We supply handling equipment to firms that build packing and assembly machines, and they keep asking for a table-mounted four-axis SCARA arm to build into their own lines. It'll pick parts with vacuum cups or small grippers, indoors at IP20, two shifts a day. Plan for 600 a year. We're a small machine shop: our hobs cut involute teeth only, and our mould tools can have slides but no lifters.

Reach is 600 mm and the top load 6 kg including the tool. It must also work as close as 220 mm to the shoulder axis, sweep 120° either way, and lift 180 mm at 1 m/s. I want 7 m/s at the tool, and a quarter turn at full reach with 6 kg in 0.6 s, once every 3 s. A tool and part of 0.1 kg m² should make half a turn in 0.5 s. Repeat within 0.03 mm. Keep it under 30 kg and 900 mm high, with everything that stands still inside 400 x 250 mm of table. No cable or hose may hang into the work area. If the power fails the load mustn't drop, and the arm must know its position afterwards, without a homing run. If it runs away at full speed, it must stop before it wrecks itself, and the customer should be able to repair it.

Customers' tables have four M8 holes on 221 x 180 mm, with two 6 mm pins 120 mm apart in line with one long side's screws. Their tools clamp on a 25 mm h7 shaft, 40 mm long, with an 18 mm bore. They need three air lines and a 15-pin D-sub out on the arm. Our existing cabinet holds the drives and the stop circuit; it runs on 220 V and gives the arm 1,550 W at most.

---

**What the arm has to carry**

I plan on 10 kg for the outer arm, 2 kg for the tool shaft and 5 kg for the inner arm. At full reach with 6 kg, the inertia about the shoulder is about 5.2 kg m² (load 2.2, shaft 0.7, outer arm 2, inner arm 0.3). Seen through the gear, the motor's rotor and the wave generator add about 0.4. A quarter turn in 0.6 s needs 4 x 1.57 / 0.6² = 17.5 rad/s², so 98 N m. Once every 3 s, that is 44 N m RMS. The weight tips the shoulder bearing with about 100 N m.

**Design decisions**

1. **Links of 325 and 275 mm.** With the elbow at 144° the tool comes to 191 mm from the shoulder axis. Two 300 mm links would fold to 185 mm, but would raise the load's inertia at the elbow by 19% (300²/275²). The close limit is met either way, so the shorter outer link wins.

2. **Strain wave reducers at shoulder and elbow.** One arc minute of play in a planetary gearbox would be 0.17 mm at 600 mm, against 0.03 mm allowed. I use ratio 50 with the flexspline held, which gives 51:1.
   - Shoulder: size 25 and a 400 W servo. 1.27 N m x 51 = 65 N m before losses; I rate it at 50 N m, with 127 N m peak. At 420°/s the motor turns 3,570 rpm.
   - Elbow: size 20 and a 200 W servo, rated 25 N m and 73 N m peak. Keeping the elbow straight during the quarter turn takes about 35 N m. At 720°/s the motor turns 6,120 rpm, under its limit of 6,500.
   - Each reducer's crossed roller bearing carries its arm, so the joints need no other bearing.

3. **The elbow motor stands on the outer arm.** It is 98 mm long, and the inner arm is only 62 mm high. Three motors then sit together in the outer arm, and the inner arm needs no cables.

4. **Lift and roll share one hollow shaft.** A 25 mm ball screw spline runs through two turning nuts. A slide that carried the roll motor would add 0.6 kg to the lifted mass, and its cables would flex over every stroke. Here only the shaft and its fittings move.
   - Lift: a 100 W servo drives the screw nut by a 30:54 belt. That gives 2π x 0.32 x 1.8 / 0.025 = 145 N before losses, 125 N rated, against 78 N of weight. Without the belt's reduction it would be 80 N, which leaves nothing for losses. At 1.1 m/s with full roll speed the motor reaches about 5,350 rpm.
   - Roll: half a turn in 0.5 s with 0.1 kg m² needs 5 N m. One 18:60 stage would give 3 N m at peak, so a 30:100 stage goes before it. The total is 11.1:1 and the peak 10 N m.

5. **Brakes on both wrist motors.** The lift brake holds 145 N, 1.85 times the heaviest load. Held alone, it would let the load spiral the shaft down through the screw nut with about 0.3 N m. The roll brake resists that with 3.6 N m. A button on the cover releases both.

6. **Cables go over the shoulder.** The motor shafts fill the reducers' centres, so nothing can pass through the joints. A cast bracket on the base's rear carries a hose fitting 5.5 mm from the shoulder axis; the hose arches to a fitting 33 mm from the elbow axis. The distance between them only changes from 363 mm to about 295 mm, which the arch takes up. A separate post would need its own holes in the customer's table. The harness is tied down at both ends, so no plug takes its twist.

7. **Position memory in a drawer.** Absolute encoders keep their turn counts on four lithium cells, and a capacitor bridges each change. The cells slide out of the base's side with the plugs still in.

8. **Stops that bend.** The arm and load of a runaway shoulder bring 140 J (½ x 5.2 x 7.33²). A hollow C45 peg under the inner arm meets a rubber-capped steel block 1° past the range, and should bend at 14 to 18 kN over about 9 mm. A rib under the base's deck carries both blocks into the column and walls. The elbow brings 69 J to one of two soft steel pegs, screwed on from outside. The lift ends on rubber rings.

9. **Castings where shapes are complex, an extrusion where they aren't.** The base, bracket and outer-arm chassis hold motors, cable ways and many seats at different heights, so they are cored A356 castings. The inner arm has one section from end to end, so it is a 6063 extrusion, 150 x 62 mm.

**How the pieces are made**

- Castings: sand cast with one core each, with 1 to 1.5° of draft on most walls and stock on the seats. Bearing, nut and dowel seats are machined afterwards.
- Cover: moulded ABS, 2.4 mm thick over most of its area. A slide forms each side panel; with no lifters, the panel's foot can stand out only 3 mm.
- End caps, joint caps and nut housing: moulded ABS.
- Flanges, hubs, adapters, collars and sleeve: turned, so that spigots and seats are true to one axis.
- Large belt pulleys: turned 6061. Their STS grooves are milled, as involute hobs can't cut them.
- Panels, stands, bracket lid and drawer: laser-cut sheet, bent where needed; the painted ones have bare earthing seats.
- Rubber caps and bellows: pressed. The two lift buffers are the same die-cut ring.
- Bought: servos, reducers, screw spline with nuts, belts, small pulleys, bearings, hose and fittings, connectors.

**Order of assembly**

1. Build the shoulder motor and reducer on their flange, and lower them into the base. Add wave generator, hub and stop blocks, then the inner arm.
2. On the bench, fit the elbow drive, spline nut, roll motor and idler to the chassis. The large pulleys have no flanges and slide into belts that already hang on the small ones.
3. Lower the screw spline in with its carrier and lift motor. Tension the belts by the slots in the motor plates and the idler housing.
4. Bolt the outer arm on from below. Fit the bracket.
5. Plug in the harness at the arm. Thread the conduit plate, cover and hose over its loose tail, then wire the base end.
6. Fit the sleeve and lower collar. Record the encoder offsets, and test brakes and stop circuit.

For service, the cover lifts clear and tips back along the hose while the harness stays plugged in; the release button's leads allow 100 mm before they are unplugged.

**Check against the brief**

- Reach 600 mm: met. Close limit 220 mm: met in front and at the sides, 191 mm. Sweep 120°: met by the shoulder, 132° each way. With the elbow folded toward the back, the outer arm would strike the bracket or the shaft the base, so the controller must bar that area, which isn't set up yet.
- Load 6 kg: met by drive torque and brakes; bearing life to be tested.
- Two shifts a day: not shown. The lives of the reducers, screw nuts and belts have to be worked out for this duty, and the hose with its cables flexed for as many cycles.
- Lift 180 mm at 1 m/s: met as travel, 200 mm at 1.1 m/s. The shaft's end runs from 136 mm above the foot's level to 64 mm below it, so over work on the same table it is missed, unless the arm stands on a block. I must add that block to the supply, 44 mm high (180 - 136) plus the height of tool and part; the brief's limits leave 90 mm and about 3 kg for it, so with more than 46 mm of tool and part together the 180 mm is still missed.
- Tool speed 7 m/s: met, 7.33 x 0.6 + 12.57 x 0.275 = 7.9 m/s.
- Quarter turn in 0.6 s every 3 s: met on torque, 98 of 127 N m peak and 44 of 50 N m RMS. Motor heating to be tested.
- Half turn in 0.5 s: met, 5 of 10 N m.
- Repeatability 0.03 mm: to be tested.
- Mass 30 kg: met by estimate without the block. The pieces add up to about 27 kg, over my own aim of 24 kg; arm and block must be weighed together.
- Height 900 mm: met without the block, 778 mm with the arm straight, and an estimated 810 mm with the elbow folded. The hose's real height must be measured before the block's is fixed.
- Table space 400 x 250 mm: met for the arm, about 345 x 200 mm without the customer's plugs. These have 55 mm left behind the bracket, besides the room under it; whether they fit with their cables' bends has to be worked out, and angled ones used if not.
- Power 1,550 W at 220 V: the motors' ratings add up to 800 W, but shoulder and elbow at peak torque and top speed together would take 127 x 7.33 + 73 x 12.57 = 1,850 W before losses. The controller must keep the sum of all four under the limit; acceleration peaks to be measured.
- IP20: to be tested.
- 600 a year: open until the shop's hours per arm are worked out, above all for the castings and the 214 milled pulley grooves.
- Table holes: met for the screws, 221 x 180 mm. The pin holes are 120 mm apart, but both are round and 6 mm wide, so a small error in the pins' spacing would jam them; one must become a slot.
- Tool shaft, air lines and D-sub: met, 41.5 mm of free 25 mm h7 shaft with an 18 mm bore, three lines and 15 pins; the shaft's four shallow ball tracks run on through the tool's seat.
- No hanging cables: met for the arm's own; the tool's lines have to run down the shaft's 18 mm bore.
- Load held without power, position kept: met by design; brake timing and a cell change to be tested.
- Runaway: missed at the back, where no stop keeps the outer arm off the bracket or the tool shaft off the base; elsewhere to be tested. A bumper between arm and bracket must give way before either does, and stop the arm before the shaft gets to the base; its travel and the load on the bracket's screws have to be worked out. After a full-speed shoulder hit the peg must be changed and its bore in the arm checked. Customers can unscrew the elbow's stops, but this peg is pressed in with no thread to pull it by, so repair by the customer is missed there. The peg must be made so that the customer can draw it out even when it is bent; whether its new fit takes the blow has to be tested.

Weak spots that I accept:
- The bellows sits on the sleeve and doesn't flex; two folds couldn't span 200 mm, so the shaft is not sealed.
- The nut housing limits the elbow to 144°.
- Threading the harness before its connectors go on takes careful hand work.

The model that follows doesn't have the block, the bumper, the removable peg or the slot for the table's pin yet. The arm can't be released until all four are designed, and the bumper and the peg tested.

design.py (build123d, millimetres) builds the pieces and their assembly, and ends with product, the parts list, where each made piece names the folder of its shop programs. Its other words: bodies: what moves as one, the first standing still; joins: how the copies of a body hold; joints: a tree, each at 0 in the pose drawn; stops: copies that meet at the end of a range; couples: gears, screws, belts and cables; cables: drawn only; order: each copy with the way it comes from, and how far; show: about six seconds of the product at work; stands: false if it is held, hung or bolted down; mounted: what a wall, door or bench holds; slings: cloth or cord fast to two bodies; yearly: how many are made in a year; spec: the ratings, loads, sizes and flows of such a product; drives: what moves each axis; tools: tool points with their payload. Part 1 of 4:

FILE: design.py
"""Four-axis SCARA robot, 600 mm reach, 6 kg payload, with a rear bracket for the cable conduit."""
import functools
import math
from typing import NamedTuple

from build123d import *


# ---------------------------------------------------------------- axes
INNER_LENGTH, OUTER_LENGTH = 325, 275
ELBOW_POSE = -8
SHOULDER_RANGE, ELBOW_RANGE, ROLL_RANGE = 132, 144, 360
STROKE_UP, STROKE_DOWN = 60, 140
ARM_Z, ARM_HEIGHT, CHASSIS_Z = 271, 62, 340
REDUCER_RATIO = 50

# ---------------------------------------------------------------- shop standards
PITCH = {3: 0.5, 4: 0.7, 5: 0.8, 6: 1.0, 8: 1.25, 10: 1.5}
CLEAR = {3: 3.4, 4: 4.5, 5: 5.5, 6: 6.6, 8: 9, 10: 11}
COARSE_CLEAR = 4.8  # ISO 273 coarse for M4, in the plates that lie on castings
SPIGOT_PLAY, KEY_GRIP = 0.04, 0.02  # the play comes off the spigot; keyseats are P9
DOWEL_D, DOWEL_TIGHT, DOWEL_FREE = 5, 4.98, 5.03  # pressed into one piece; the other has a hole and a slot
CLOCK_PIN, CLOCK_PIN_SINK = 10, 6  # the dowels that clock the joints stand out less than their spigots
LEAD_IN = 0.5
SHEET, SHEET_BEND = 1.52, 2  # 16 gauge, and its inside bend radius
CAST_DRAFT, CAST_STOCK = 1.5, 2


def cos(degrees):
    return math.cos(math.radians(degrees))


def sin(degrees):
    return math.sin(math.radians(degrees))


def tan(degrees):
    return math.tan(math.radians(degrees))


def circle_of(count, d, start=0, x=0):
    """Places on a bolt circle."""
    return [(x + d / 2 * cos(start + 360 * k / count), d / 2 * sin(start + 360 * k / count)) for k in range(count)]


def corners_of(dx, dy, x=0, y=0):
    return [(x + i * dx, y + j * dy) for i, j in ((1, 1), (-1, 1), (-1, -1), (1, -1))]


def both_sides(places):
    """The places, and their mirror images in the X axis in the opposite order."""
    return [*places, *((x, -y, *rest) for x, y, *rest in reversed(places))]


def above(z, x=0):
    return Plane((x, 0, z), (1, 0, 0), (0, 0, 1))


def below(z, x=0):
    return Plane((x, 0, z), (1, 0, 0), (0, 0, -1))


def beside(r, z, angle=0):
    """A face that looks outward from the Z axis."""
    return Plane((r * cos(angle), r * sin(angle), z), (-sin(angle), cos(angle), 0), (cos(angle), sin(angle), 0))


def outline(points):
    """A face through corners (x, y) or (x, y, radius)."""
    face = Face(Wire.make_polygon([p[:2] for p in points]))
    for x, y, r in (p for p in points if len(p) > 2):
        face = face.fillet_2d(r, [face.vertices().sort_by_distance((x, y, 0))[0]])
    return face if face.normal_at().Z > 0 else -face


def box_outline(length, width, r, x=0, y=0):
    return outline([(*p, r) for p in corners_of(length / 2, width / 2, x, y)])


def disc(d, x=0, y=0):
    return Face(Wire.make_circle(d / 2, Plane((x, y, 0))))


def slot(a, b, width):
    with BuildSketch() as sketch:
        SlotCenterPoint(((a[0] + b[0]) / 2, (a[1] + b[1]) / 2), b, width)
    return sketch.face()


def dowel_slot(x, y, angle=0):
    return Pos(x, y) * Rot(0, 0, angle) * slot((-1, 0), (1, 0), DOWEL_FREE)


def chamfered(profile):
    """A lathe profile of (r, z) or (r, z, chamfer), with its chamfers drawn out."""
    points = []
    for k, p in enumerate(profile):
        ends = (profile[k - 1], profile[(k + 1) % len(profile)])
        points += [p] if len(p) == 2 else [tuple(v + (w - v) * p[2] / math.dist(p[:2], q[:2]) for v, w in zip(p[:2], q)) for q in ends]
    return points


def turn(profile, at=(0, 0, 0), mode=Mode.ADD):
    """Revolves a lathe profile about an upright axis."""
    revolve(Pos(at) * (Plane.XZ * outline(chamfered(profile))), Axis(at, (0, 0, 1)), mode=mode)


def ring(inner_d, outer_d, z0, z1, edge=0):
    broken = (edge,) if edge else ()
    return [(inner_d / 2, z0), (outer_d / 2, z0, *broken), (outer_d / 2, z1, *broken), (inner_d / 2, z1)]


def prism(face, z0, z1, taper=0, mode=Mode.ADD):
    """Extrudes a face from z0 to z1; a positive taper narrows it on the way."""
    start = face.moved(Pos(0, 0, z0))
    start = start if z1 > z0 else -start
    if taper:
        end = Face(face.outer_wire().offset_2d(-abs(z1 - z0) * tan(taper))).moved(Pos(0, 0, z1))
        loft([start, end if z1 > z0 else -end], ruled=True, mode=mode)
    else:
        extrude(start, abs(z1 - z0), mode=mode)


class Holes(NamedTuple):
    """Holes that go into a face. kind: "drill", "tap" or "ream". sink: a counterbore's diameter and depth."""
    face: Plane
    places: list
    d: float
    depth: float
    kind: str = "drill"
    blind: bool = False
    sink: tuple = (0, 0)

    @property
    def drill_d(self):
        return round(self.d - PITCH[self.d], 1) if self.kind == "tap" else round(self.d - 0.2, 1) if self.kind == "ream" else self.d

    @property
    def drill_depth(self):
        return self.depth + self.blind * (3 * PITCH[self.d] if self.kind == "tap" else 1.5 if self.kind == "ream" else 0)

    def seats(self, out=0):
        """Where a screw's head bears, so far out from the face or the counterbore's floor."""
        return [self.face.location * Pos(x, y, out - self.sink[1]) for x, y in self.places]

    def threads(self):
        return [{"male": False, "d": self.d, "pitch": PITCH[self.d], "from": at.position, "to": (at * Pos(0, 0, -self.depth)).position} for at in self.seats()]


def drill(*patterns):
    for h in patterns:
        r, core = h.d / 2, h.drill_d / 2
        mouth = [(h.sink[0] / 2, 0), (h.sink[0] / 2, -h.sink[1]), (r, -h.sink[1])] if h.sink[0] else [(r, 0)]
        pilot = [(core, -h.depth), (core, -h.drill_depth)] if h.blind and core < r else []
        shape = [(0, 0), *mouth, (r, -h.depth), *pilot, (0, -h.drill_depth - h.blind * core / tan(59))]
        cutter = Solid.revolve(Plane.XZ * outline(shape), 360, Axis.Z)
        with Locations(*(h.face.location * Pos(x, y) for x, y in h.places)):
            add(cutter, mode=Mode.SUBTRACT)


def flat_piece(face, thickness=SHEET):
    with BuildPart() as plate:
        extrude(face, thickness, dir=(0, 0, 1))
    return plate.part


def pierced(face, places, d):
    return (face - [disc(d, x, y) for x, y in places]).face()


def bent_strip(points, radius, sheet=SHEET):
    """The section of a bent sheet: the points follow one of its faces, and the metal lies to their left."""
    ways = [(Vector(b) - Vector(a)).normalized() for a, b in zip(points, points[1:])]
    left = [Vector(-w.Y, w.X) for w in ways]
    near, far = [points[0]], [tuple(Vector(points[0]) + left[0] * sheet)[:2]]
    for k, p in enumerate(points[1:-1]):
        turns_left = ways[k].cross(ways[k + 1]).Z > 0
        shift = (left[k] + left[k + 1]) * (sheet / (1 + left[k].dot(left[k + 1])))
        near.append((*p, radius + sheet * turns_left))
        far.append((p[0] + shift.X, p[1] + shift.Y, radius + sheet * (not turns_left)))
    return outline([*near, points[-1], tuple(Vector(points[-1]) + left[-1] * sheet)[:2], *reversed(far)])


# ---------------------------------------------------------------- bought drives, to catalogue sizes
class Servo(NamedTuple):
    frame: float
    flange: float
    pilot_d: float
    pilot: float
    bolt_circle: float
    screw: int
    shaft_d: float
    shaft: float
    rotor_d: float
    stack: float
    body: float
    brake: float
    encoder: float
    key: tuple  # DIN 6885: width, length, and the height of its middle
    key_floor: float
    end_screw: int

    @property
    def end_tap(self):
        return Holes(below(-self.shaft), [(0, 0)], self.end_screw, 2 * self.end_screw + 1, "tap", True)

    @property
    def key_seat(self):
        return beside(self.key_floor, self.key[2])

    @property
    def bolts(self):
        return circle_of(4 if self.frame > 40 else 2, self.bolt_circle, 45)

    @property
    def length(self):
        return self.body + self.brake + self.encoder


SERVO_400 = Servo(60, 7, 50, 3, 70, 5, 14, 30, 30, 46, 96, 0, 22, (5, 16, -20), 4, 5)
SERVO_200 = SERVO_400._replace(stack=26, body=76)
SERVO_100 = Servo(40, 5, 30, 2.5, 46, 4, 8, 25, 20, 26, 50, 28, 18, (3, 16, -13), 2.2, 3)  # both have a brake: with the screw nut alone held, the load would spiral the quill down


class Reducer(NamedTuple):
    """Hat-type strain wave reducer with crossed roller bearing; z = 0 is the flexspline's flange face."""
    outer_d: float
    inner_d: float
    cup_d: float
    outer_circle: float
    inner_circle: float
    screw: int
    flange: float
    ring_top: float
    spline_foot: float
    generator_foot: float
    height: float
    outer_seal: float
    inner_seal: float

    @property
    def outer_bolts(self):
        return circle_of(12, self.outer_circle)

    @property
    def inner_bolts(self):
        return circle_of(16, self.inner_circle)

    @property
    def hub_bolts(self):
        """Two tapped holes in the circular spline, between its bolt holes."""
        return circle_of(2, self.inner_circle, 90 + 360 / 32)


SIZE_25 = Reducer(110, 85, 61.4, 102, 77, 4, 4, 26.5, 26, 24, 34, 92, 67)
SIZE_20 = Reducer(90, 70, 49, 84, 62, 3, 3, 21.5, 21, 18.5, 28.5, 75, 53)
SEAL_CORD, SEAL_DEPTH = 1.5, 1.15
MOTOR_SEAL, MOTOR_SEAL_GROOVE = 53, (55, 2.4)  # keeps the grease from passing a motor's pilot: bore; the groove's middle diameter and width

# Ball screw spline 25 x 25 with rotary nuts of the compact series, whose flanges are a size smaller than the heavy series'
QUILL_D, QUILL_BORE, QUILL_LEAD = 25, 18, 25
QUILL_FOOT, QUILL_TOP = -264, 347  # heights in the outer arm are taken from the chassis's underside
NUT_RING_D, NUT_FLANGE_D, NUT_FLANGE, NUT_CIRCLE = 56, 72, 7, 64
NUT_D, NUT_PULLEY_CIRCLE, NUT_PILOT_D = 43, 34.5, 51
SPLINE_NUT_Z, SPLINE_NUT_LENGTH, SPLINE_FLANGE_Z = 4, 59, 6
SCREW_NUT_Z, SCREW_NUT_LENGTH = 87, 52
NUT_BOLTS = circle_of(6, NUT_CIRCLE, 30)
PULLEY_BOLTS = circle_of(4, NUT_PULLEY_CIRCLE, 45)


class Tooth(NamedTuple):
    """An STS belt's tooth and its groove, ISO 13050 type S. The tooth is higher than the groove is deep: its tip presses on the floor, which spreads its flanks to the groove's."""
    name: str
    pitch: int
    pitch_line: float  # how far the cords lie outside the pulley's rim
    width: float  # on the pitch line; also the radius of the flanks, each of which is struck from the other's foot
    height: float
    back: float
    groove_r: float
    groove_depth: float
    edge_r: float
    root_r: float


class Wheel(NamedTuple):
    tooth: Tooth
    teeth: int

    @property
    def pitch_r(self):
        return self.teeth * self.tooth.pitch / math.tau

    @property
    def tip_r(self):
        return round(self.pitch_r - self.tooth.pitch_line, 2)


class Belt(NamedTuple):
    length: int
    width: int
    driver: Wheel
    driven: Wheel

    @property
    def centres(self):
        step, c = self.driven.pitch_r - self.driver.pitch_r, self.length / 4
        for _ in range(20):
            slant = math.asin(step / c)
            c = (self.length - math.pi * (self.driven.pitch_r + self.driver.pitch_r) - 2 * slant * step) / 2 / math.cos(slant)
        return c


# The motors' pulleys reach 5400 rpm, at which S3M asks for 20 teeth; the pinion reaches 1110 rpm, at which S5M allows 18
S3M, S5M = Tooth("S3M", 3, 0.381, 1.95, 1.14, 0.96, 1.975, 1.11, 0.28, 0.6), Tooth("S5M", 5, 0.48, 3.25, 1.91, 1.5, 3.31, 1.77, 0.55, 1.2)
MOTOR_WHEEL, SCREW_WHEEL, IDLER_WHEEL, PINION, SPLINE_WHEEL = Wheel(S3M, 30), Wheel(S3M, 54), Wheel(S3M, 100), Wheel(S5M, 18), Wheel(S5M, 60)
LIFT_BELT, MOTOR_BELT, ROLL_BELT = Belt(375, 10, MOTOR_WHEEL, SCREW_WHEEL), Belt(360, 10, MOTOR_WHEEL, IDLER_WHEEL), Belt(420, 15, PINION, SPLINE_WHEEL)
LIFT_MOTOR_X = OUTER_LENGTH - LIFT_BELT.centres
IDLER_X = OUTER_LENGTH - ROLL_BELT.centres
ROLL_MOTOR_X = IDLER_X - MOTOR_BELT.centres
MOTOR_BELT_Z, ROLL_BELT_Z, LIFT_BELT_Z = 12, 50, 75  # the lower ends of the pulleys' teeth
NARROW_FACE, WIDE_FACE = MOTOR_BELT.width + 2, ROLL_BELT.width + 2


# ================================================================ base
BASE_R, BASE_REAR, DECK_Z, COLUMN_Z = 78, -195, 208, 212
BASE_WALL, REAR_WALL, DECK_ROUND, COLUMN_RING = 4.5, 6, 12, 12
BASE_DRAFT = 1  # the walls lean this much for the sand mould
FOOT_FRONT, FOOT_WIDTH, FOOT_TOP, PAD_TOP, FOOT_CORNER, FOOT_FILLET = 83, 200, 21, 25, 7, 2
FOOT_OUTLINE = box_outline(FOOT_FRONT - BASE_REAR, FOOT_WIDTH, FOOT_CORNER, (FOOT_FRONT + BASE_REAR) / 2)
RELIEF_WIDTH, RELIEF = 160, 4
FOOT_PADS = [(-160, 42), (61, 42)]  # middle and length
FOOT_BOLT_Y, COLUMN_BORE = 90, 116  # an M8 washer clears the wall
STOP_ANGLE, STOP_R = 152.5, 93
STOP_PLACES = [Pos(0, 0, DECK_Z) * Rot(0, 0, side * STOP_ANGLE) * Pos(STOP_R, 0) * Rot(0, 0, -side * 90) for side in (-1, 1)]  # each one's +x faces the peg
STOP_BLOCK, STOP_CORNER, STOP_SINK, STOP_BOLT, STOP_SEAT = (32, 20), 4, 4, (3, 0), 22  # the block lies in a pocket, over a boss of this depth
STOP_RIB_WIDTH, STOP_RIB_DEPTH = 36, 16  # a rib under the deck carries both blocks into the column and the side walls
STOP_POCKET = box_outline(*(size + 0.1 for size in STOP_BLOCK), STOP_CORNER)
COLUMN_DOWEL = (66, 45)  # radius and angle
COLUMN_BOLTS = circle_of(6, 132, 15)
REAR_FACE = Plane((BASE_REAR, 0, 0), (0, -1, 0), (-1, 0, 0))  # its y is the height
BRACKET_BOLTS, BRACKET_DOWELS = [(-20, 197), (20, 197), (0, 122)], [(-51, 160), (51, 160)]
CABLE_WINDOW, SERVICE_WINDOW = box_outline(84, 36, 8, y=153), box_outline(128, 60, 8, y=58)
BASE_COVER_BOLTS = corners_of(69, 75, y=115)
EARTH_BAR_Z, EARTH_BAR_BOLTS = 177, [(-24, 0), (24, 0)]  # the earth bar lies on the bare, milled rear face, inside the bracket
BOTTOM_BOLTS = both_sides([(58, 66), (-182, 67)])
DRAWER_FACE = Plane((-76, 83, 0), (-1, 0, 0), (0, 1, 0))  # its y is the height
DRAWER_PAD, DRAWER_FOOT_Z, DRAWER_TOP_Z, DRAWER_WALL = 128, 27, 68, 7
DRAWER_WINDOW, DRAWER_BOLTS = box_outline(100, 30, 4, y=47.5), [(-56, 47.5), (56, 47.5)]

FOOT_HOLES = Holes(below(0), both_sides([(x, FOOT_BOLT_Y) for x, _ in FOOT_PADS]), CLEAR[8], PAD_TOP)
FOOT_DOWEL_HOLES = Holes(below(0), [(-110, FOOT_BOLT_Y), (10, FOOT_BOLT_Y)], 6, 10, "ream", True)
BOTTOM_TAPS = Holes(below(RELIEF), BOTTOM_BOLTS, 4, 8, "tap", True)
COLUMN_TAPS = Holes(above(COLUMN_Z), COLUMN_BOLTS, 6, COLUMN_RING, "tap")
COLUMN_DOWEL_HOLE = Holes(above(COLUMN_Z), circle_of(1, 2 * COLUMN_DOWEL[0], COLUMN_DOWEL[1]), DOWEL_TIGHT, CLOCK_PIN_SINK, "ream", True)
STOP_TAPS = Holes(above(DECK_Z - STOP_SINK), [tuple((at * Pos(STOP_BOLT)).position)[:2] for at in STOP_PLACES], 10, STOP_SEAT - STOP_SINK, "tap")
DRAWER_TAPS = Holes(DRAWER_FACE, DRAWER_BOLTS, 4, DRAWER_WALL, "tap")
BRACKET_TAPS = Holes(REAR_FACE, BRACKET_BOLTS, 6, 14, "tap")
BASE_DOWEL_HOLES = Holes(REAR_FACE, BRACKET_DOWELS, DOWEL_TIGHT, 8, "ream", True)
BASE_COVER_TAPS = Holes(REAR_FACE, BASE_COVER_BOLTS, 4, REAR_WALL, "tap")
EARTH_BAR_TAPS = Holes(REAR_FACE, [(y, EARTH_BAR_Z) for y, _ in EARTH_BAR_BOLTS], 4, REAR_WALL, "tap")


def base_half_width(z):
    return BASE_R + (COLUMN_Z - z) * tan(BASE_DRAFT)


def drawer_pad_flat():
    """What is milled off the pad, for the drawer's front to lie on."""
    return DRAWER_FACE * box_outline(DRAWER_PAD + 20, 60, 8, y=DRAWER_FOOT_Z + 29)


@functools.cache
def base_casting():
    """The base's outside as it leaves the sand, with stock on the sole, the column and the rear."""
    top, flare = COLUMN_Z + CAST_STOCK, base_half_width(FOOT_TOP) + FOOT_FILLET + 0.3
    root = [(flare, -CAST_STOCK), (flare, FOOT_TOP), (base_half_width(FOOT_TOP), FOOT_TOP, FOOT_FILLET)]
    side = [*root, (base_half_width(DECK_Z), DECK_Z, DECK_ROUND)]
    rear = lambda z: BASE_REAR - 1.6 - (DECK_Z - z) * tan(1)
    with BuildPart() as base:
        revolve(Plane.XZ * outline([(0, -CAST_STOCK), *root, (base_half_width(top), top), (0, top)]), Axis.Z)
        extrude(Plane.YZ * outline([*side, *((-y, *rest) for y, *rest in reversed(side))]), 10 - BASE_REAR, dir=(-1, 0, 0))
        extrude(Plane.XZ * outline([(rear(-5), -5), (FOOT_FRONT, -5), (FOOT_FRONT, top + 1), (rear(top + 1), top + 1)]), FOOT_WIDTH, both=True, mode=Mode.INTERSECT)
        prism(FOOT_OUTLINE, -CAST_STOCK, FOOT_TOP, 1)
        for x, length in FOOT_PADS:
            for y in (-1, 1):
                prism(box_outline(length, 28, FOOT_CORNER - 1, x, y * (FOOT_WIDTH / 2 - 15)), FOOT_TOP - 1, PAD_TOP, 2)
        prism(box_outline(DRAWER_PAD, 16, 2, DRAWER_FACE.origin.X, DRAWER_FACE.origin.Y + CAST_STOCK - 7), FOOT_TOP - 1, DRAWER_TOP_Z + 1, 1.1)
    return base.part


def stop_rib_outline():
    """It follows the column from one stop block to the other, and runs on straight into each side wall."""
    def edge(r):
        wall = (r - BASE_R * sin(STOP_ANGLE)) / cos(STOP_ANGLE)
        return [(wall, BASE_R), (r / cos(STOP_ANGLE), 0, r), (wall, -BASE_R)]
    return outline([*edge(STOP_R - STOP_RIB_WIDTH / 2), *reversed(edge(STOP_R + STOP_RIB_WIDTH / 2))])


@functools.cache
def base_room():
    """The hollow that the core leaves."""
    inside, under = BASE_REAR + REAR_WALL, COLUMN_Z - COLUMN_RING
    wall = [(base_half_width(z) - BASE_WALL, z) for z in (-10, DECK_Z - BASE_WALL)]
    side = [wall[0], (*wall[1], DECK_ROUND - BASE_WALL)]
    with BuildPart() as room:
        revolve(Plane.YZ * outline([(0, -10), *side, (0, wall[1][1])]), Axis.Z, -180)
        extrude(Plane.YZ * outline([*side, *((-y, *rest) for y, *rest in reversed(side))]), -inside, dir=(-1, 0, 0))
        prism(disc(2 * BASE_R + 4), under, COLUMN_Z, mode=Mode.SUBTRACT)
        prism(stop_rib_outline(), DECK_Z, DECK_Z - STOP_RIB_DEPTH, CAST_DRAFT, Mode.SUBTRACT)
        for at in STOP_PLACES:
            extrude(at * disc(2 * STOP_TAPS.d + 2, *STOP_BOLT), -STOP_SEAT, mode=Mode.SUBTRACT)
        for y, z in BRACKET_BOLTS + BRACKET_DOWELS:
            extrude(REAR_FACE * disc(15, y, z), -BRACKET_TAPS.depth, mode=Mode.SUBTRACT)
        for x, y in BOTTOM_BOLTS[1:3]:
            prism(box_outline(24, 26, 6, x - 6, y + math.copysign(7, y)), -10, FOOT_TOP, mode=Mode.SUBTRACT)
    return room.part


def make_base():
    with BuildPart() as base:
        add(base_casting())
        for face in (below(0), above(COLUMN_Z), REAR_FACE):
            extrude(face * box_outline(500, 500, 1), 10, mode=Mode.SUBTRACT)
        add(base_room(), mode=Mode.SUBTRACT)
        prism(box_outline(400, RELIEF_WIDTH, 1), 0, RELIEF, mode=Mode.SUBTRACT)
        turn([(0, DECK_Z - 10), (COLUMN_BORE / 2, DECK_Z - 10), (COLUMN_BORE / 2, COLUMN_Z - LEAD_IN), (COLUMN_BORE / 2 + LEAD_IN, COLUMN_Z), (0, COLUMN_Z)], mode=Mode.SUBTRACT)
        for window in (CABLE_WINDOW, SERVICE_WINDOW):
            extrude(REAR_FACE * window, -REAR_WALL, mode=Mode.SUBTRACT)
        extrude([at * STOP_POCKET for at in STOP_PLACES], -STOP_SINK, mode=Mode.SUBTRACT)
        extrude(drawer_pad_flat(), 2 * CAST_STOCK, mode=Mode.SUBTRACT)
        extrude(DRAWER_FACE * DRAWER_WINDOW, -DRAWER_WALL - 1, mode=Mode.SUBTRACT)
        drill(FOOT_HOLES, FOOT_DOWEL_HOLES, BOTTOM_TAPS, COLUMN_TAPS, COLUMN_DOWEL_HOLE, STOP_TAPS, BRACKET_TAPS, BASE_DOWEL_HOLES, BASE_COVER_TAPS, EARTH_BAR_TAPS, DRAWER_TAPS)
    return base.part


def bottom_plate_outline():
    edge = RELIEF_WIDTH / 2 - 1
    return pierced(outline(both_sides([(FOOT_FRONT - 2, edge, 20), (BASE_REAR + 2, edge, 5)])), BOTTOM_BOLTS, COARSE_CLEAR)


def make_bottom_plate():
    return flat_piece(bottom_plate_outline())


# ---------------------------------------------------------------- base cover and battery drawer
COVER_FOOT_Z, COVER_NOTCH_Z, COVER_NOTCH = 23, 92, 61
PORT_ROW = 55  # the user ports stand outboard of the controller's two plugs
BASE_AIR_PORTS, BASE_DSUB, EARTH_STUD = [(-PORT_ROW, 77, 6), (-PORT_ROW, 58, 6), (-PORT_ROW, 39, 4)], (PORT_ROW, 58), (0, 50)
SHELF_Z, SHELF_WIDTH, SHELF_LENGTH = 33, 92, 104
BATTERY_BOARD_X, BATTERY_BOARD_BOLTS = 58, corners_of(40, 38)
SHELF_STANDOFFS = [(BATTERY_BOARD_X + x, y) for x, y in BATTERY_BOARD_BOLTS]
STANDOFF_D, STANDOFF_LENGTH, DSUB_SCREWS = 4.2, 6, 33.3
AIR_THREAD = {6: 12, 4: 10}


def dsub_cutout(x, y):
    """DA-15 panel cut-out to IEC 60807, its length along y."""
    return [box_outline(10, 27, 2, x, y), *(disc(3.2, x, y + side * DSUB_SCREWS / 2) for side in (-1, 1))]


def mirrored(half):
    return outline([*half, *((-x, *rest) for x, *rest in reversed(half))])


def base_cover_outline():
    edge, top = BASE_R - 0.5, DECK_Z - 2
    face = pierced(mirrored([(edge, COVER_FOOT_Z, 2), (edge, top, 11), (COVER_NOTCH, top), (COVER_NOTCH, COVER_NOTCH_Z, 3)]), BASE_COVER_BOLTS, COARSE_CLEAR)
    return (face - [*(disc(AIR_THREAD[d] + 0.2, y, z) for y, z, d in BASE_AIR_PORTS), *dsub_cutout(*BASE_DSUB), disc(4, *EARTH_STUD)]).face()


def make_base_cover():
    return flat_piece(base_cover_outline())


DRAWER_FRONT = Plane((-SHEET, 0, 0), (0, 1, 0), (1, 0, 0))  # the drawer slides in along its own +x


def drawer_front_outline():
    """The shelf hangs in the gap at its foot."""
    edge, gap, tangent = DRAWER_PAD / 2 - 1, SHELF_WIDTH / 2 + 2, SHELF_Z + SHEET + SHEET_BEND
    half = [(SHELF_WIDTH / 2, tangent), (SHELF_WIDTH / 2, tangent + 2), (gap, tangent + 2), (gap, DRAWER_FOOT_Z), (edge, DRAWER_FOOT_Z, 2), (edge, DRAWER_TOP_Z, 3)]
    return pierced(mirrored(half), DRAWER_BOLTS, COARSE_CLEAR)


def make_battery_drawer():
    with BuildPart() as drawer:
        extrude(DRAWER_FRONT * drawer_front_outline(), SHEET)
        section = bent_strip([(-SHEET, SHELF_Z + 5), (-SHEET, SHELF_Z), (SHELF_LENGTH, SHELF_Z)], SHEET_BEND)
        extrude(Plane.XZ * section, SHELF_WIDTH / 2, both=True)
        drill(Holes(above(SHELF_Z + SHEET), SHELF_STANDOFFS, STANDOFF_D, SHEET))
    return drawer.part


BOARD, BOARD_CORNER, BOARD_HOLE = 1.6, 2, 3.2
BATTERY_BOARD, BATTERY_PLUG_X = (88, 84), 36
CELL_X, CELL_LENGTH, CELL_PITCH, HOLDER_HOLE = -8, 52, 18, 2.64  # four AA holders, Keystone 2460, riveted through these holes; the rivets aren't drawn
CELL_ROWS = [CELL_PITCH * (1.5 - k) for k in range(4)]


def make_battery_board():
    holders = [(CELL_X + side * 23.25, y - side * 6) for y in CELL_ROWS for side in (-1, 1)]
    return flat_piece(pierced(pierced(box_outline(*BATTERY_BOARD, BOARD_CORNER), BATTERY_BOARD_BOLTS, BOARD_HOLE), holders, HOLDER_HOLE), BOARD)


# ================================================================ bracket
BRACKET_BACK, BRACKET_INSIDE, BRACKET_TOP, BRACKET_SLOPE = -256, -199, 516, 30
BACK_KNEE_Z, BRACKET_WALL, NECK_Z, BRACKET_DRAFT = 404, 4.5, 258, 1.1
BOX_HALF, BOX_FOOT_Z, BOX_HEEL_Z, BOX_BACK_Z, BOX_FRONT_Z, BOX_FLANGE = 60, 95, 151, 238, 207, 8
BRACKET_STOCK, BACK_KNEE_R = 2.6, 36
FITTING_X, FITTING_HOLE, LOCKNUT_ROOM = -5.5, 50.5, 72
PLATE_BOLTS = corners_of(33, 37)
# The neck and head in three lengthwise cuts: half width, the head's underside, the neck's inner face, the inner knee's height and radius, the blend under the head
NECK_CUTS = [(0, 442.5, -198.5, 363.5, 30, 20), (20, 443, -199, 364, 30, 20), (45, 458, -246, 399, 22, 230)]
NECK_ROOM_CUTS = [(0, 447, -203, 366, 30, 20), (17.5, 447.5, -203.5, 366.5, 30, 20), (40.5, 460.5, -246.5, 398, 22, 200)]
# The nose is bowed in plan and rounded into the cheeks; it rolls over its brow into a chin that curves away under the head
NOSE_X, NOSE_BOW, CHEEK_R, BROW_Z, BROW_R, CHIN_SLOPE, CHIN_R, RUN_OUT = 41, 220, 7, 485, 20, 46, 42, 10
# The flare from the box into the neck: height at the back and at the front, half width at the back and at the front
FLARE = [(BOX_BACK_Z - 3, BOX_FRONT_Z - 1, 58, 56), (243, 220, 51, 36), (250, 237, 46.5, 24.5), (NECK_Z, NECK_Z, 45, 20)]

BACK_FACE = Plane((BRACKET_BACK, 0, 0), (0, -1, 0), (-1, 0, 0))
SLOPE_FACE = Plane((BRACKET_BACK, 0, BACK_KNEE_Z), (0, -1, 0), (-sin(BRACKET_SLOPE), 0, cos(BRACKET_SLOPE)))  # its y runs up the slope
HEEL = Vector(BRACKET_BACK - BASE_REAR, 0, BOX_HEEL_Z - BOX_FOOT_Z)
PANEL_FACE = Plane(Vector(BASE_REAR, 0, BOX_FOOT_Z) + HEEL / 2, (0, -1, 0), (-HEEL.Z, 0, HEEL.X))
MOUNT_FACE = Plane((BASE_REAR, 0, 0), (0, 1, 0), (1, 0, 0))
LID_FOOT_Z, LID_REACH, LID_WIDTH, LID_BEND = 166, 60, 87, 16
BACK_WINDOWS = [box_outline(58, 50, 8, y=197), box_outline(56, 110, 8, y=325)]
# The cored openings stand 4 mm or more off the nuts, backshells and earth bar that enter them
PANEL_ROW = 6  # the receptacles stand this far up the panel from its middle
PANEL_WINDOW, FLANGE_WINDOW, HEAD_OPENING = box_outline(96, 48, 8, y=PANEL_ROW), box_outline(86, 52, 8, y=160), disc(78, FITTING_X)
LID_BACK_BOLTS, LID_SLOPE_BOLTS = [(y, z) for z in (176, 368) for y in (-38, 38)], [(-38, 44), (38, 44)]
PANEL_BOLTS = corners_of(53, 23)

BRACKET_HOLES = Holes(MOUNT_FACE, BRACKET_BOLTS, CLEAR[6], BOX_FLANGE)
BRACKET_DOWEL_HOLE = Holes(MOUNT_FACE, BRACKET_DOWELS[:1], DOWEL_FREE, BOX_FLANGE, "ream")
BRACKET_DOWEL_SLOT = dowel_slot(*BRACKET_DOWELS[1])
BACK_TAPS = Holes(BACK_FACE, LID_BACK_BOLTS, 4, 8, "tap", True)
SLOPE_TAPS = Holes(SLOPE_FACE, LID_SLOPE_BOLTS, 4, 8, "tap", True)
PANEL_TAPS = Holes(PANEL_FACE, PANEL_BOLTS, 4, 8, "tap", True)
# The harness is tied down at both ends of the conduit, so that no plug takes its twist
LANE, HARNESS, HARNESS_TIE = 8, (23, 31), (1.3, 4.8)  # the bundle's depth and width; the tie's thickness and width
BRACKET_TIE_Z, TIE_SINK, TIE_GROOVE, TIE_CUTTER = 246, 1.8, (40, 5), 25  # the groove's length and floor, and the keyseat cutter that rounds its sides
BRACKET_TIE_HOLES = Holes(BACK_FACE, [(side * (HARNESS[1] + HARNESS_TIE[0]) / 2, BRACKET_TIE_Z) for side in (-1, 1)], 6, BRACKET_WALL + 0.5)
TIE_CUTTER_WAY = [(BRACKET_BACK + TIE_SINK - TIE_CUTTER / 2, BRACKET_TIE_Z + side * TIE_GROOVE[1] / 2) for side in (-1, 1)]
HEAD_TAPS = Holes(above(BRACKET_TOP), [(FITTING_X + x, y) for x, y in PLATE_BOLTS], 4, 10, "tap", True)


def neck_cut(cut, inset, top):
    """One lengthwise cut of the neck and head; inset: how far its back lies inside the machined back."""
    half, under, inner, knee_z, knee_r, blend_r = cut
    back, back_z, front = BRACKET_BACK + inset, BACK_KNEE_Z - inset * tan(BRACKET_SLOPE), NOSE_X + 5
    corners = [(back, NECK_Z), (back, back_z, BACK_KNEE_R - inset), (back + (top - back_z) / tan(BRACKET_SLOPE), top), (front, top), (front, under),
               (inner + (under - knee_z) / tan(BRACKET_SLOPE), under, blend_r), (inner, knee_z, knee_r), (inner, NECK_Z)]
    return (Plane.XZ.offset(-half) * outline(corners)).outer_wire()


def nose_waste(cuts, wall):
    """What lies ahead of the nose and under the chin, on the +y side."""
    (half, side_z), middle_z, radius = cuts[2][:2], cuts[0][1], CHEEK_R - wall / 2
    bow = half - radius * (cos(RUN_OUT + 5) - sin(RUN_OUT))
    rows = [(y, y * tan(BRACKET_DRAFT) + y * y / (2 * NOSE_BOW)) for y in (bow * sin(angle) for angle in (0, 12, 25, 38, 50, 61, 72, 90))]  # across, and how far set back
    rows += [(bow + radius * (sin(angle) - sin(RUN_OUT)), rows[-1][1] + radius * (cos(RUN_OUT) - cos(angle))) for angle in (25, 40, 55, 70)]
    rows += [(rows[-1][0] + step * sin(RUN_OUT + 5), rows[-1][1] + step * cos(RUN_OUT + 5)) for step in (2, 4)]
    sections = []
    for y, setback in rows:
        front, brow, far, high = NOSE_X - wall - setback, BROW_Z + 0.4 * wall, NOSE_X + 30, BRACKET_TOP + 10
        z = middle_z + 1 + (side_z - middle_z) * (y / half) ** 2.5
        x, low = front - (brow - z) / tan(CHIN_SLOPE), z - 45 * tan(RUN_OUT)
        sections.append((Plane.XZ.offset(-y) * outline([(front, high), (front, brow, BROW_R - wall), (x, z, CHIN_R - wall), (x - 45, low), (far, low), (far, high)])).outer_wire())
    return Solid.make_loft(sections)


def neck(cuts, inset, top, draft, wall):
    lean = [cut[0] * tan(draft) for cut in cuts]
    with BuildPart() as body:
        add(Solid.make_loft([neck_cut(cut, inset + d, top - d) for cut, d in zip(cuts, lean)], ruled=True))
        add(nose_waste(cuts, wall), mode=Mode.SUBTRACT)
        mirror(about=Plane.XZ)
    return body.part


def flare(cuts, inset, draft, wall):
    back = BRACKET_BACK + inset
    sections = []
    for back_z, front_z, wide, narrow in FLARE:
        wide, narrow = wide + cuts[2][0] - NECK_CUTS[2][0], narrow + cuts[1][0] - NECK_CUTS[1][0]
        half = [(back + wide * tan(draft), wide), (cuts[2][2], wide), (cuts[1][2], narrow)]
        plan = [(back, 0), *half, (cuts[0][2], 0), *((x, -y) for x, y in reversed(half))]
        drop = wall if back_z < BOX_BACK_Z else 0
        sections.append(Wire.make_polygon([(x, y, back_z - drop + (front_z - back_z) * (x - BRACKET_BACK) / (BRACKET_INSIDE - BRACKET_BACK)) for x, y in plan]))
    return Solid.make_loft(sections)


def bracket_box(back, front, heel_out, top_out, half, draft):
    """The box that is screwed to the base; its heel and top stand out from the named sizes by so much."""
    heel = lambda x: BOX_FOOT_Z + (x - BASE_REAR) * HEEL.Z / HEEL.X + heel_out * HEEL.length / HEEL.X
    top = lambda x: BOX_FRONT_Z + (x - BASE_REAR) * (BOX_BACK_Z - BOX_FRONT_Z) / HEEL.X + top_out
    side = outline([(front, heel(front)), (front, top(front)), (back, top(back)), (back, heel(back))])
    with BuildPart() as box:
        extrude(Plane.XZ * side, half, taper=draft)
        mirror(about=Plane.XZ)
    return box.part


@functools.cache
def bracket_casting():
    """The bracket's outside as it leaves the sand, parted on its middle plane."""
    with BuildPart() as casting:
        add(neck(NECK_CUTS, -BRACKET_STOCK, BRACKET_TOP + BRACKET_STOCK, BRACKET_DRAFT, 0))
        add(flare(NECK_CUTS, -BRACKET_STOCK, BRACKET_DRAFT, 0))
        add(bracket_box(BRACKET_BACK - BRACKET_STOCK - 0.3, BASE_REAR + BRACKET_STOCK, BRACKET_STOCK, 1, BOX_HALF, BRACKET_DRAFT))
    return casting.part


@functools.cache
def bracket_room():
    """The cable way that the core leaves, with its openings."""
    with BuildPart() as room:
        add(neck(NECK_ROOM_CUTS, BRACKET_WALL, BRACKET_TOP - 8, 0.5, BRACKET_WALL))
        add(flare(NECK_ROOM_CUTS, BRACKET_WALL, 0.5, 4))
        add(bracket_box(BRACKET_BACK + BRACKET_WALL - 0.3, BASE_REAR - BOX_FLANGE, -6, -5, BOX_HALF - BRACKET_WALL, 0))
        for h in (BACK_TAPS, SLOPE_TAPS):
            for y, z in h.places:
                extrude(h.face * slot((y, z), (math.copysign(BOX_HALF, y), z), 12), -14, mode=Mode.SUBTRACT)
        for x, y in HEAD_TAPS.places:
            prism(slot((x, y), (x, 1.3 * y), 13), BRACKET_TOP - 16, BRACKET_TOP, mode=Mode.SUBTRACT)
        prism(HEAD_OPENING, BRACKET_TOP - 12, BRACKET_TOP + 5)
        extrude(MOUNT_FACE.offset(5) * FLANGE_WINDOW, -BOX_FLANGE - 8)
        extrude(PANEL_FACE.offset(5) * PANEL_WINDOW, -12)
        for window in BACK_WINDOWS:
            extrude(BACK_FACE.offset(5) * window, -12)
    return room.part


def make_bracket():
    with BuildPart() as bracket:
        add(bracket_casting())
        for face in (BACK_FACE, SLOPE_FACE, PANEL_FACE, above(BRACKET_TOP)):
            extrude(face * box_outline(200, 1200, 1), 10, mode=Mode.SUBTRACT)
        extrude(MOUNT_FACE * box_outline(200, 200, 1, y=150), 10, mode=Mode.SUBTRACT)
        add(bracket_room(), mode=Mode.SUBTRACT)
        extrude(MOUNT_FACE * BRACKET_DOWEL_SLOT, -BOX_FLANGE, mode=Mode.SUBTRACT)
        extrude(Plane.XZ * slot(*TIE_CUTTER_WAY, TIE_CUTTER), TIE_GROOVE[0] / 2, both=True, mode=Mode.SUBTRACT)
        drill(BRACKET_HOLES, BRACKET_TIE_HOLES, BRACKET_DOWEL_HOLE, BACK_TAPS, SLOPE_TAPS, PANEL_TAPS, HEAD_TAPS)
    return bracket.part


def make_bracket_lid():
    end = SLOPE_FACE.from_local_coords((0, LID_REACH))
    with BuildPart() as lid:
        extrude(Plane.XZ * bent_strip([(BRACKET_BACK, LID_FOOT_Z), (BRACKET_BACK, BACK_KNEE_Z), (end.X, end.Z)], LID_BEND), LID_WIDTH / 2, both=True)
        drill(*(Holes(h.face.offset(SHEET), h.places, CLEAR[4], SHEET) for h in (BACK_TAPS, SLOPE_TAPS)))
    return lid.part


RECEPTACLES, RECEPTACLE_THREAD = [(-25, PANEL_ROW), (25, PANEL_ROW)], 28  # power and encoders
PANEL_STUD = (0, -3)  # earths the panel, and through it both receptacles' shells


def connector_panel_outline():
    face = pierced(box_outline(2 * BOX_HALF, 78, 3, y=1.5), PANEL_BOLTS, CLEAR[4])
    return pierced(pierced(face, RECEPTACLES, RECEPTACLE_THREAD + 0.4), [PANEL_STUD], 4)


def make_connector_panel():
    return flat_piece(connector_panel_outline())


TOP_PLATE, TOP_PLATE_BEVEL, TOP_PLATE_LAND = 12, 30, 1
TOP_PLATE_OUTLINE = both_sides([(45.5, 47.5, 3), (-56.5, 47.5)])
TOP_PLATE_HOLES = Holes(above(TOP_PLATE), PLATE_BOLTS, CLEAR[4], TOP_PLATE)


def make_top_plate():
    rear = TOP_PLATE_OUTLINE[1][0]
    with BuildPart() as plate:
        prism(outline(TOP_PLATE_OUTLINE), 0, TOP_PLATE)
        extrude(Plane.XZ * outline([(rear, TOP_PLATE_LAND), (rear + (TOP_PLATE - TOP_PLATE_LAND) * tan(TOP_PLATE_BEVEL), TOP_PLATE), (rear, TOP_PLATE)]), 60, both=True, mode=Mode.SUBTRACT)
        prism(disc(FITTING_HOLE), 0, TOP_PLATE, mode=Mode.SUBTRACT)
        drill(TOP_PLATE_HOLES)
    return plate.part


# ================================================================ shoulder
FLANGE_Z, FLANGE_SPIGOT, FLANGE_TOP, FLANGE_RIM_D = 206, 6, 16, 118
FLANGE_SPIGOT_R, FLANGE_RIM_R = (COLUMN_BORE - 0.12) / 2, (FLANGE_RIM_D - 0.2) / 2
SHOULDER_SEAT_Z = FLANGE_Z + FLANGE_TOP
MOTOR_FLANGE = [(SERVO_400.pilot_d / 2, 0, LEAD_IN), (FLANGE_SPIGOT_R, 0, LEAD_IN), (FLANGE_SPIGOT_R, FLANGE_SPIGOT), (BASE_R, FLANGE_SPIGOT, 0.8), (BASE_R, FLANGE_TOP, 0.8),
                (FLANGE_RIM_R, FLANGE_TOP), (FLANGE_RIM_R, FLANGE_TOP + 3, LEAD_IN), (SIZE_25.outer_d / 2, FLANGE_TOP + 3, LEAD_IN), (SIZE_25.outer_d / 2, FLANGE_TOP),
                (SERVO_400.pilot_d / 2, FLANGE_TOP, LEAD_IN)]
FLANGE_HOLES = Holes(above(FLANGE_TOP), COLUMN_BOLTS, CLEAR[6], FLANGE_TOP - FLANGE_SPIGOT)
FLANGE_REDUCER_TAPS = Holes(above(FLANGE_TOP), SIZE_25.outer_bolts, 4, 10, "tap", True)
FLANGE_MOTOR_TAPS = Holes(below(0), SERVO_400.bolts, 5, 10.5, "tap", True)
FLANGE_DOWEL_SLOT = dowel_slot(*COLUMN_DOWEL_HOLE.places[0], COLUMN_DOWEL[1])


def motor_seal_groove(z0, z1):
    middle, width = MOTOR_SEAL_GROOVE
    turn(ring(middle - width, middle + width, z0, z1), mode=Mode.SUBTRACT)


def make_motor_flange():
    with BuildPart() as flange:
        turn(MOTOR_FLANGE)
        motor_seal_groove(0, SEAL_DEPTH)
        prism(FLANGE_DOWEL_SLOT, FLANGE_SPIGOT, FLANGE_TOP, mode=Mode.SUBTRACT)
        drill(FLANGE_HOLES, FLANGE_REDUCER_TAPS, FLANGE_MOTOR_TAPS)
    return flange.part


RING_HEIGHT, RING_FLOOR, RING_WALL = 30, 6, 4
RING_SEAM = ring(2 * BASE_R - 1.2, 2 * BASE_R + 2, 4.5, 5.6)
SHOULDER_RING = [(FLANGE_RIM_D / 2, 0, LEAD_IN), (BASE_R, 0, 0.8), (BASE_R, RING_HEIGHT, LEAD_IN), (BASE_R - RING_WALL, RING_HEIGHT, LEAD_IN), (BASE_R - RING_WALL, RING_FLOOR), (FLANGE_RIM_D / 2, RING_FLOOR)]
RING_HOLES = Holes(above(RING_FLOOR), COLUMN_BOLTS, CLEAR[6], RING_FLOOR)


def make_shoulder_ring():
    with BuildPart() as shoulder:
        turn(SHOULDER_RING)
        turn(RING_SEAM, mode=Mode.SUBTRACT)
        drill(RING_HOLES)
    return shoulder.part


# A stop block is a steel core in a plain rubber cap, which the peg meets 1 degree past the range. Its pocket takes the shear and its class 12.9 screw the tipping, while the hollow peg bends and stops the arm
STOP_HEIGHT, STOP_ROUND, STOP_WALL, STOP_EDGE, STOP_HEM = 42, 4, 3, 1, 0.5  # the cap's hem stands clear of the cast deck
STOP_BLOCK_TOP, GLUE_GAP = STOP_HEIGHT - STOP_WALL, 0.05
STOP_BLOCK_HOLE = Holes(above(STOP_BLOCK_TOP), [STOP_BOLT], CLEAR[10], STOP_BLOCK_TOP + STOP_SINK, sink=(17, 11))


def stop_outline(out=0):
    return box_outline(*(size + 2 * out for size in STOP_BLOCK), STOP_CORNER + out / 3)


def make_stop_block():
    with BuildPart() as block:
        prism(stop_outline(), -STOP_SINK, STOP_BLOCK_TOP)
        chamfer(block.faces().sort_by(Axis.Z)[-1].edges(), STOP_EDGE)
        chamfer(block.faces().sort_by(Axis.Z)[0].edges(), LEAD_IN)
        drill(STOP_BLOCK_HOLE)
    return block.part


def stop_buffer_bodies():
    """The cap's outside, and the room in it."""
    bodies = []
    for out, top, radius in ((STOP_WALL, STOP_HEIGHT, STOP_ROUND), (GLUE_GAP, STOP_BLOCK_TOP, STOP_EDGE)):
        with BuildPart() as body:
            prism(stop_outline(out), STOP_HEM, top)
            fillet(body.faces().sort_by(Axis.Z)[-1].edges(), radius)
        bodies.append(body.part)
    return bodies


def make_stop_buffer():
    outside, room = stop_buffer_bodies()
    with BuildPart() as cap:
        add(outside)
        add(room, mode=Mode.SUBTRACT)
    return cap.part


# Wave generator adapters: the socket's floor is screwed down on the motor shaft's end, and so sets the generator's depth
ADAPTER_D, ADAPTER_LENGTH, ADAPTER_PILOT_D, ADAPTER_PILOT, ADAPTER_FLOOR = 35, 28, 21, 4, 4
ADAPTER_TOP, ADAPTER_WELL_D = ADAPTER_LENGTH + ADAPTER_PILOT, 10
ADAPTER_KEYWAY = slot((0, 0), (SERVO_400.key_floor + SERVO_400.key[0], 0), SERVO_400.key[0])  # milled along the axis
GENERATOR_BOLTS = circle_of(4, 28, 45)
ADAPTER_TAPS = Holes(above(ADAPTER_LENGTH), GENERATOR_BOLTS, 3, 7, "tap", True)


def adapter_socket(servo, reducer, deck):
    """How deep the shaft stands in its adapter, with a deck of this thickness between motor and reducer."""
    return servo.shaft - deck - (reducer.generator_foot - ADAPTER_LENGTH)


def adapter_profile(socket):
    bore, pilot, screw = SERVO_400.shaft_d / 2, (ADAPTER_PILOT_D - 0.02) / 2, CLEAR[SERVO_400.end_screw] / 2
    return [(bore, 0, LEAD_IN), (ADAPTER_D / 2, 0, LEAD_IN), (ADAPTER_D / 2, ADAPTER_LENGTH, 0.3), (pilot, ADAPTER_LENGTH), (pilot, ADAPTER_TOP, 0.3), (ADAPTER_WELL_D / 2, ADAPTER_TOP),
            (ADAPTER_WELL_D / 2, socket + ADAPTER_FLOOR), (screw, socket + ADAPTER_FLOOR), (screw, socket), (bore, socket)]


def make_adapter(socket):
    with BuildPart() as adapter:
        turn(adapter_profile(socket))
        prism(ADAPTER_KEYWAY, 0, socket, mode=Mode.SUBTRACT)
        drill(ADAPTER_TAPS)
    return adapter.part


SHOULDER_SOCKET = adapter_socket(SERVO_400, SIZE_25, FLANGE_TOP)


def make_shoulder_adapter():
    return make_adapter(SHOULDER_SOCKET)


# ================================================================ inner arm
ARM_OVERHANG, ARM_HALF, ARM_EDGE, ARM_BAND = 91, 75, 71, 9
ARM_SKIN, ARM_DECK, ARM_WEB_Y, ARM_WEB, SPINE = 2.5, 6, 46, 3, (14, 6)
HUB_SPIGOT_D, ACCESS_D, END_BOLTS = 40, 88, corners_of(65, 24)
ELBOW_HUB_D, HUB_SINK = 104, 1  # both hubs sit in faced seats, which set the two axes parallel
SHOULDER_SEAT_D, ELBOW_SEAT_D = 2 * BASE_R + 1, ELBOW_HUB_D + 1
SHOULDER_PIN, ELBOW_PIN = (28, 0), (-45, 0)  # the dowels that clock the hubs
ARM_DOWEL_SLOTS = [dowel_slot(*SHOULDER_PIN), dowel_slot(INNER_LENGTH + ELBOW_PIN[0], ELBOW_PIN[1])]
ARM_MIDDLE_Z, ARM_TOP_Z = ARM_Z + ARM_HEIGHT / 2, ARM_Z + ARM_HEIGHT

ARM_ENDS = [Plane((-ARM_OVERHANG, 0, 0), (0, -1, 0), (-1, 0, 0)), Plane((INNER_LENGTH + ARM_OVERHANG, 0, 0), (0, 1, 0), (1, 0, 0))]
ARM_END_TAPS = [Holes(end, END_BOLTS, 4, 11, "tap") for end in ARM_ENDS]
ARM_SHOULDER_HOLES = Holes(below(HUB_SINK - ARM_HEIGHT / 2), SIZE_25.inner_bolts, CLEAR[4], ARM_DECK - HUB_SINK)
ARM_ELBOW_HOLES = Holes(above(ARM_HEIGHT / 2 - HUB_SINK), [(INNER_LENGTH + x, y) for x, y in SIZE_20.inner_bolts], CLEAR[3], ARM_DECK - HUB_SINK)
PEG_X, PEG_D, PEG_LENGTH = 94, 24, 35
PEG_SHANK_D, PEG_SEAT = 22, ARM_HEIGHT - 2  # the peg is pressed through the lower deck into a blind seat in the upper one


def arm_outline(inset=0):
    side = [(ARM_HALF - inset, ARM_BAND), (ARM_EDGE - 0.82 * inset, ARM_HEIGHT / 2 - inset, max(3 - inset, 1))]
    return outline(both_sides([*side, *((-y, *rest) for y, *rest in reversed(side))]))


def arm_section():
    """The extrusion: a thick-decked middle cell with a spine, light side cells, a web behind each flank where the elbow's stop strikes, and four open screw ports."""
    deck, web = ARM_HEIGHT / 2 - ARM_DECK, ARM_WEB_Y + ARM_WEB
    with BuildSketch() as cells:
        add(arm_outline(ARM_SKIN))
        Rectangle(2 * web, ARM_HEIGHT, mode=Mode.SUBTRACT)
        with Locations((0, ARM_BAND)):
            Rectangle(2 * ARM_HALF, ARM_SKIN, mode=Mode.SUBTRACT)
        for y, z in END_BOLTS:
            add(box_outline(16, 16, 4, y + math.copysign(4, y), z + math.copysign(4, z)), mode=Mode.SUBTRACT)
        for y, z in END_BOLTS:
            add(disc(ARM_END_TAPS[0].drill_d, y, z))
            add(Pos(y, z) * Rot(0, 0, math.degrees(math.atan2(-z / abs(z), -y / abs(y)))) * outline(corners_of(3, 0.8, 3)))
        spine = [(SPINE[0] / 2, -deck, 1.5), (SPINE[0] / 2, SPINE[1] - deck, 1.5)]
        add(outline([(ARM_WEB_Y, deck, 2), (ARM_WEB_Y, -deck, 2), *spine, *((-y, *rest) for y, *rest in reversed(spine)), (-ARM_WEB_Y, -deck, 2), (-ARM_WEB_Y, deck, 2)]))
    return (arm_outline() - cells.sketch).face()


def seat_bore(d, mouth, floor):
    """The profile of a bore with a lead-in."""
    way = math.copysign(LEAD_IN, floor - mouth)
    return [(0, mouth), (d / 2 + LEAD_IN, mouth), (d / 2, mouth + way), (d / 2, floor), (0, floor)]


def make_inner_arm():
    top, seat, deck = ARM_HEIGHT / 2, ARM_HEIGHT / 2 - HUB_SINK, ARM_HEIGHT / 2 - ARM_DECK
    with BuildPart() as arm:
        extrude(Plane.YZ.offset(-ARM_OVERHANG) * arm_section(), INNER_LENGTH + 2 * ARM_OVERHANG, dir=(1, 0, 0))
        prism(disc(SHOULDER_SEAT_D), -top, -seat, mode=Mode.SUBTRACT)
        for x in (0, INNER_LENGTH):  # the elbow's seat, and a land under the joint cap: the arm lies on both while the shoulder's seat is faced
            prism(disc(ELBOW_SEAT_D, x), seat, top, mode=Mode.SUBTRACT)
        turn(seat_bore(ACCESS_D, seat, -deck), mode=Mode.SUBTRACT)
        turn(seat_bore(HUB_SPIGOT_D, -seat, 0), mode=Mode.SUBTRACT)
        turn(seat_bore(ACCESS_D, -top, 0), (INNER_LENGTH, 0, 0), Mode.SUBTRACT)
        turn(seat_bore(HUB_SPIGOT_D, seat, 0), (INNER_LENGTH, 0, 0), Mode.SUBTRACT)
        turn(seat_bore(PEG_SHANK_D, -top, PEG_SEAT - top), (PEG_X, 0, 0), Mode.SUBTRACT)
        for face, side in zip(ARM_DOWEL_SLOTS, (-1, 1)):
            prism(face, side * deck, side * top, mode=Mode.SUBTRACT)
        drill(ARM_SHOULDER_HOLES, ARM_ELBOW_HOLES, *ARM_END_TAPS)
    return arm.part


# Each hub is screwed to its circular spline on the bench, with the O-ring lying in its groove; its dowel then lines up the sixteen bolt holes with the arm's
HUB_SCREW_GRIP = 5
HUB_SPIGOT_R, HUB_HEIGHT, HUB_RIM = (HUB_SPIGOT_D - SPIGOT_PLAY) / 2, 16, 3
SHOULDER_HUB = [(0, 2), (31, 2), (31, 0), (SIZE_25.inner_d / 2, 0), (SIZE_25.inner_d / 2, -HUB_RIM, LEAD_IN), (BASE_R, -HUB_RIM, LEAD_IN), (BASE_R, HUB_HEIGHT, LEAD_IN),
                (HUB_SPIGOT_R, HUB_HEIGHT), (HUB_SPIGOT_R, HUB_HEIGHT + 5, LEAD_IN), (0, HUB_HEIGHT + 5)]
HUB_POCKET = (94, 148, 11)  # inner and outer diameter, and the height of its floor
SHOULDER_HUB_HOLES = Holes(above(HUB_HEIGHT), SIZE_25.inner_bolts, CLEAR[4], HUB_HEIGHT)
SHOULDER_HUB_FIXING = Holes(above(HUB_HEIGHT), SIZE_25.hub_bolts, CLEAR[3], HUB_HEIGHT, sink=(6, HUB_HEIGHT - HUB_SCREW_GRIP))
SHOULDER_HUB_PIN = Holes(above(HUB_HEIGHT), [SHOULDER_PIN], DOWEL_TIGHT, CLOCK_PIN_SINK, "ream", True)


def make_shoulder_hub():
    with BuildPart() as hub:
        turn(SHOULDER_HUB)
        turn(ring(*HUB_POCKET[:2], -HUB_RIM, HUB_POCKET[2]), mode=Mode.SUBTRACT)
        drill(SHOULDER_HUB_HOLES, SHOULDER_HUB_FIXING, SHOULDER_HUB_PIN)
    return hub.part


ELBOW_HUB_RIM, ELBOW_HUB_SEAT = 7, 9
ELBOW_HUB = [(0, -5), (HUB_SPIGOT_R, -5, LEAD_IN), (HUB_SPIGOT_R, 0), (ELBOW_HUB_D / 2, 0, LEAD_IN), (ELBOW_HUB_D / 2, ELBOW_HUB_RIM, LEAD_IN), (38.5, ELBOW_HUB_RIM), (38.5, ELBOW_HUB_SEAT + HUB_RIM, LEAD_IN),
             (SIZE_20.inner_d / 2, ELBOW_HUB_SEAT + HUB_RIM, LEAD_IN), (SIZE_20.inner_d / 2, ELBOW_HUB_SEAT), (24.5, ELBOW_HUB_SEAT), (24.5, ELBOW_HUB_SEAT - 2), (0, ELBOW_HUB_SEAT - 2)]
ELBOW_HUB_HOLES = Holes(below(0), SIZE_20.inner_bolts, CLEAR[3], ELBOW_HUB_SEAT)
ELBOW_HUB_FIXING = Holes(below(0), SIZE_20.hub_bolts, CLEAR[3], ELBOW_HUB_SEAT, sink=(6, ELBOW_HUB_SEAT - HUB_SCREW_GRIP))
ELBOW_HUB_PIN = Holes(below(0), [ELBOW_PIN], DOWEL_TIGHT, ELBOW_HUB_RIM, "ream")


def make_elbow_hub():
    with BuildPart() as hub:
        turn(ELBOW_HUB)
        drill(ELBOW_HUB_HOLES, ELBOW_HUB_FIXING, ELBOW_HUB_PIN)
    return hub.part


PEG_GRIP, PEG_TOP = 13, PEG_SEAT - 0.5
PEG_TIGHT_R, PEG_FREE_R = (PEG_SHANK_D + 0.07) / 2, (PEG_SHANK_D - 0.1) / 2
STOP_PEG = [(0, -PEG_LENGTH), (PEG_D / 2, -PEG_LENGTH, 1), (PEG_D / 2, 0), (PEG_TIGHT_R, 0), (PEG_TIGHT_R, PEG_GRIP), (PEG_FREE_R, PEG_GRIP + 2), (PEG_FREE_R, PEG_TOP, LEAD_IN), (0, PEG_TOP)]
PEG_BORE = Holes(above(PEG_TOP), [(0, 0)], 18, PEG_TOP + 10, blind=True)  # hollow to below its shoulder, so that it bends before block, screw or deck give


def make_stop_peg():
    with BuildPart() as peg:
        turn(STOP_PEG)
        drill(PEG_BORE)
    return peg.part


END_CAP_EDGE, END_CAP_BULGE, CAP_WALL, END_CAP_SEAT, END_CAP_SCALLOP, END_CAP_BEVEL = 11, 10, 2.5, 4, 5.5, 1.5


def end_cap_body(inset):
    radius = (ARM_HALF ** 2 + END_CAP_BULGE ** 2) / (2 * END_CAP_BULGE)
    with BuildPart() as cap:
        loft([arm_outline(inset), arm_outline(inset + 0.5).moved(Pos(0, 0, 25))], ruled=True)
        extrude(Plane.XZ * disc(2 * (radius - inset), 0, END_CAP_EDGE + END_CAP_BULGE - radius), ARM_HEIGHT, both=True, mode=Mode.INTERSECT)
        if not inset:
            chamfer(cap.faces().sort_by(Axis.Z)[-1].edges(), END_CAP_BEVEL)
    return cap.part


def end_cap_corner(x, y, radius):
    """From this radius round a screw out to the cap's corner."""
    return box_outline(24, 24, radius, x + math.copysign(12 - radius, x), y + math.copysign(12 - radius, y))


def end_cap_scallops():
    """Each corner is cut away round its screw's head."""
    with BuildPart() as scallops:
        for x, y in END_BOLTS:
            prism(end_cap_corner(x, y, END_CAP_SCALLOP), END_CAP_SEAT, 25, -2)
            prism(disc(CLEAR[4], x, y), 0, END_CAP_SEAT, -1)
    return scallops.part


def end_cap_room():
    with BuildPart() as room:
        add(end_cap_body(CAP_WALL))
        for x, y in END_BOLTS:
            prism(end_cap_corner(x, y, END_CAP_SCALLOP + 2), 0, 25, -2, Mode.SUBTRACT)
        fillet(room.faces().sort_by(Axis.Z)[-1].edges(), CAP_WALL / 2)
    return room.part
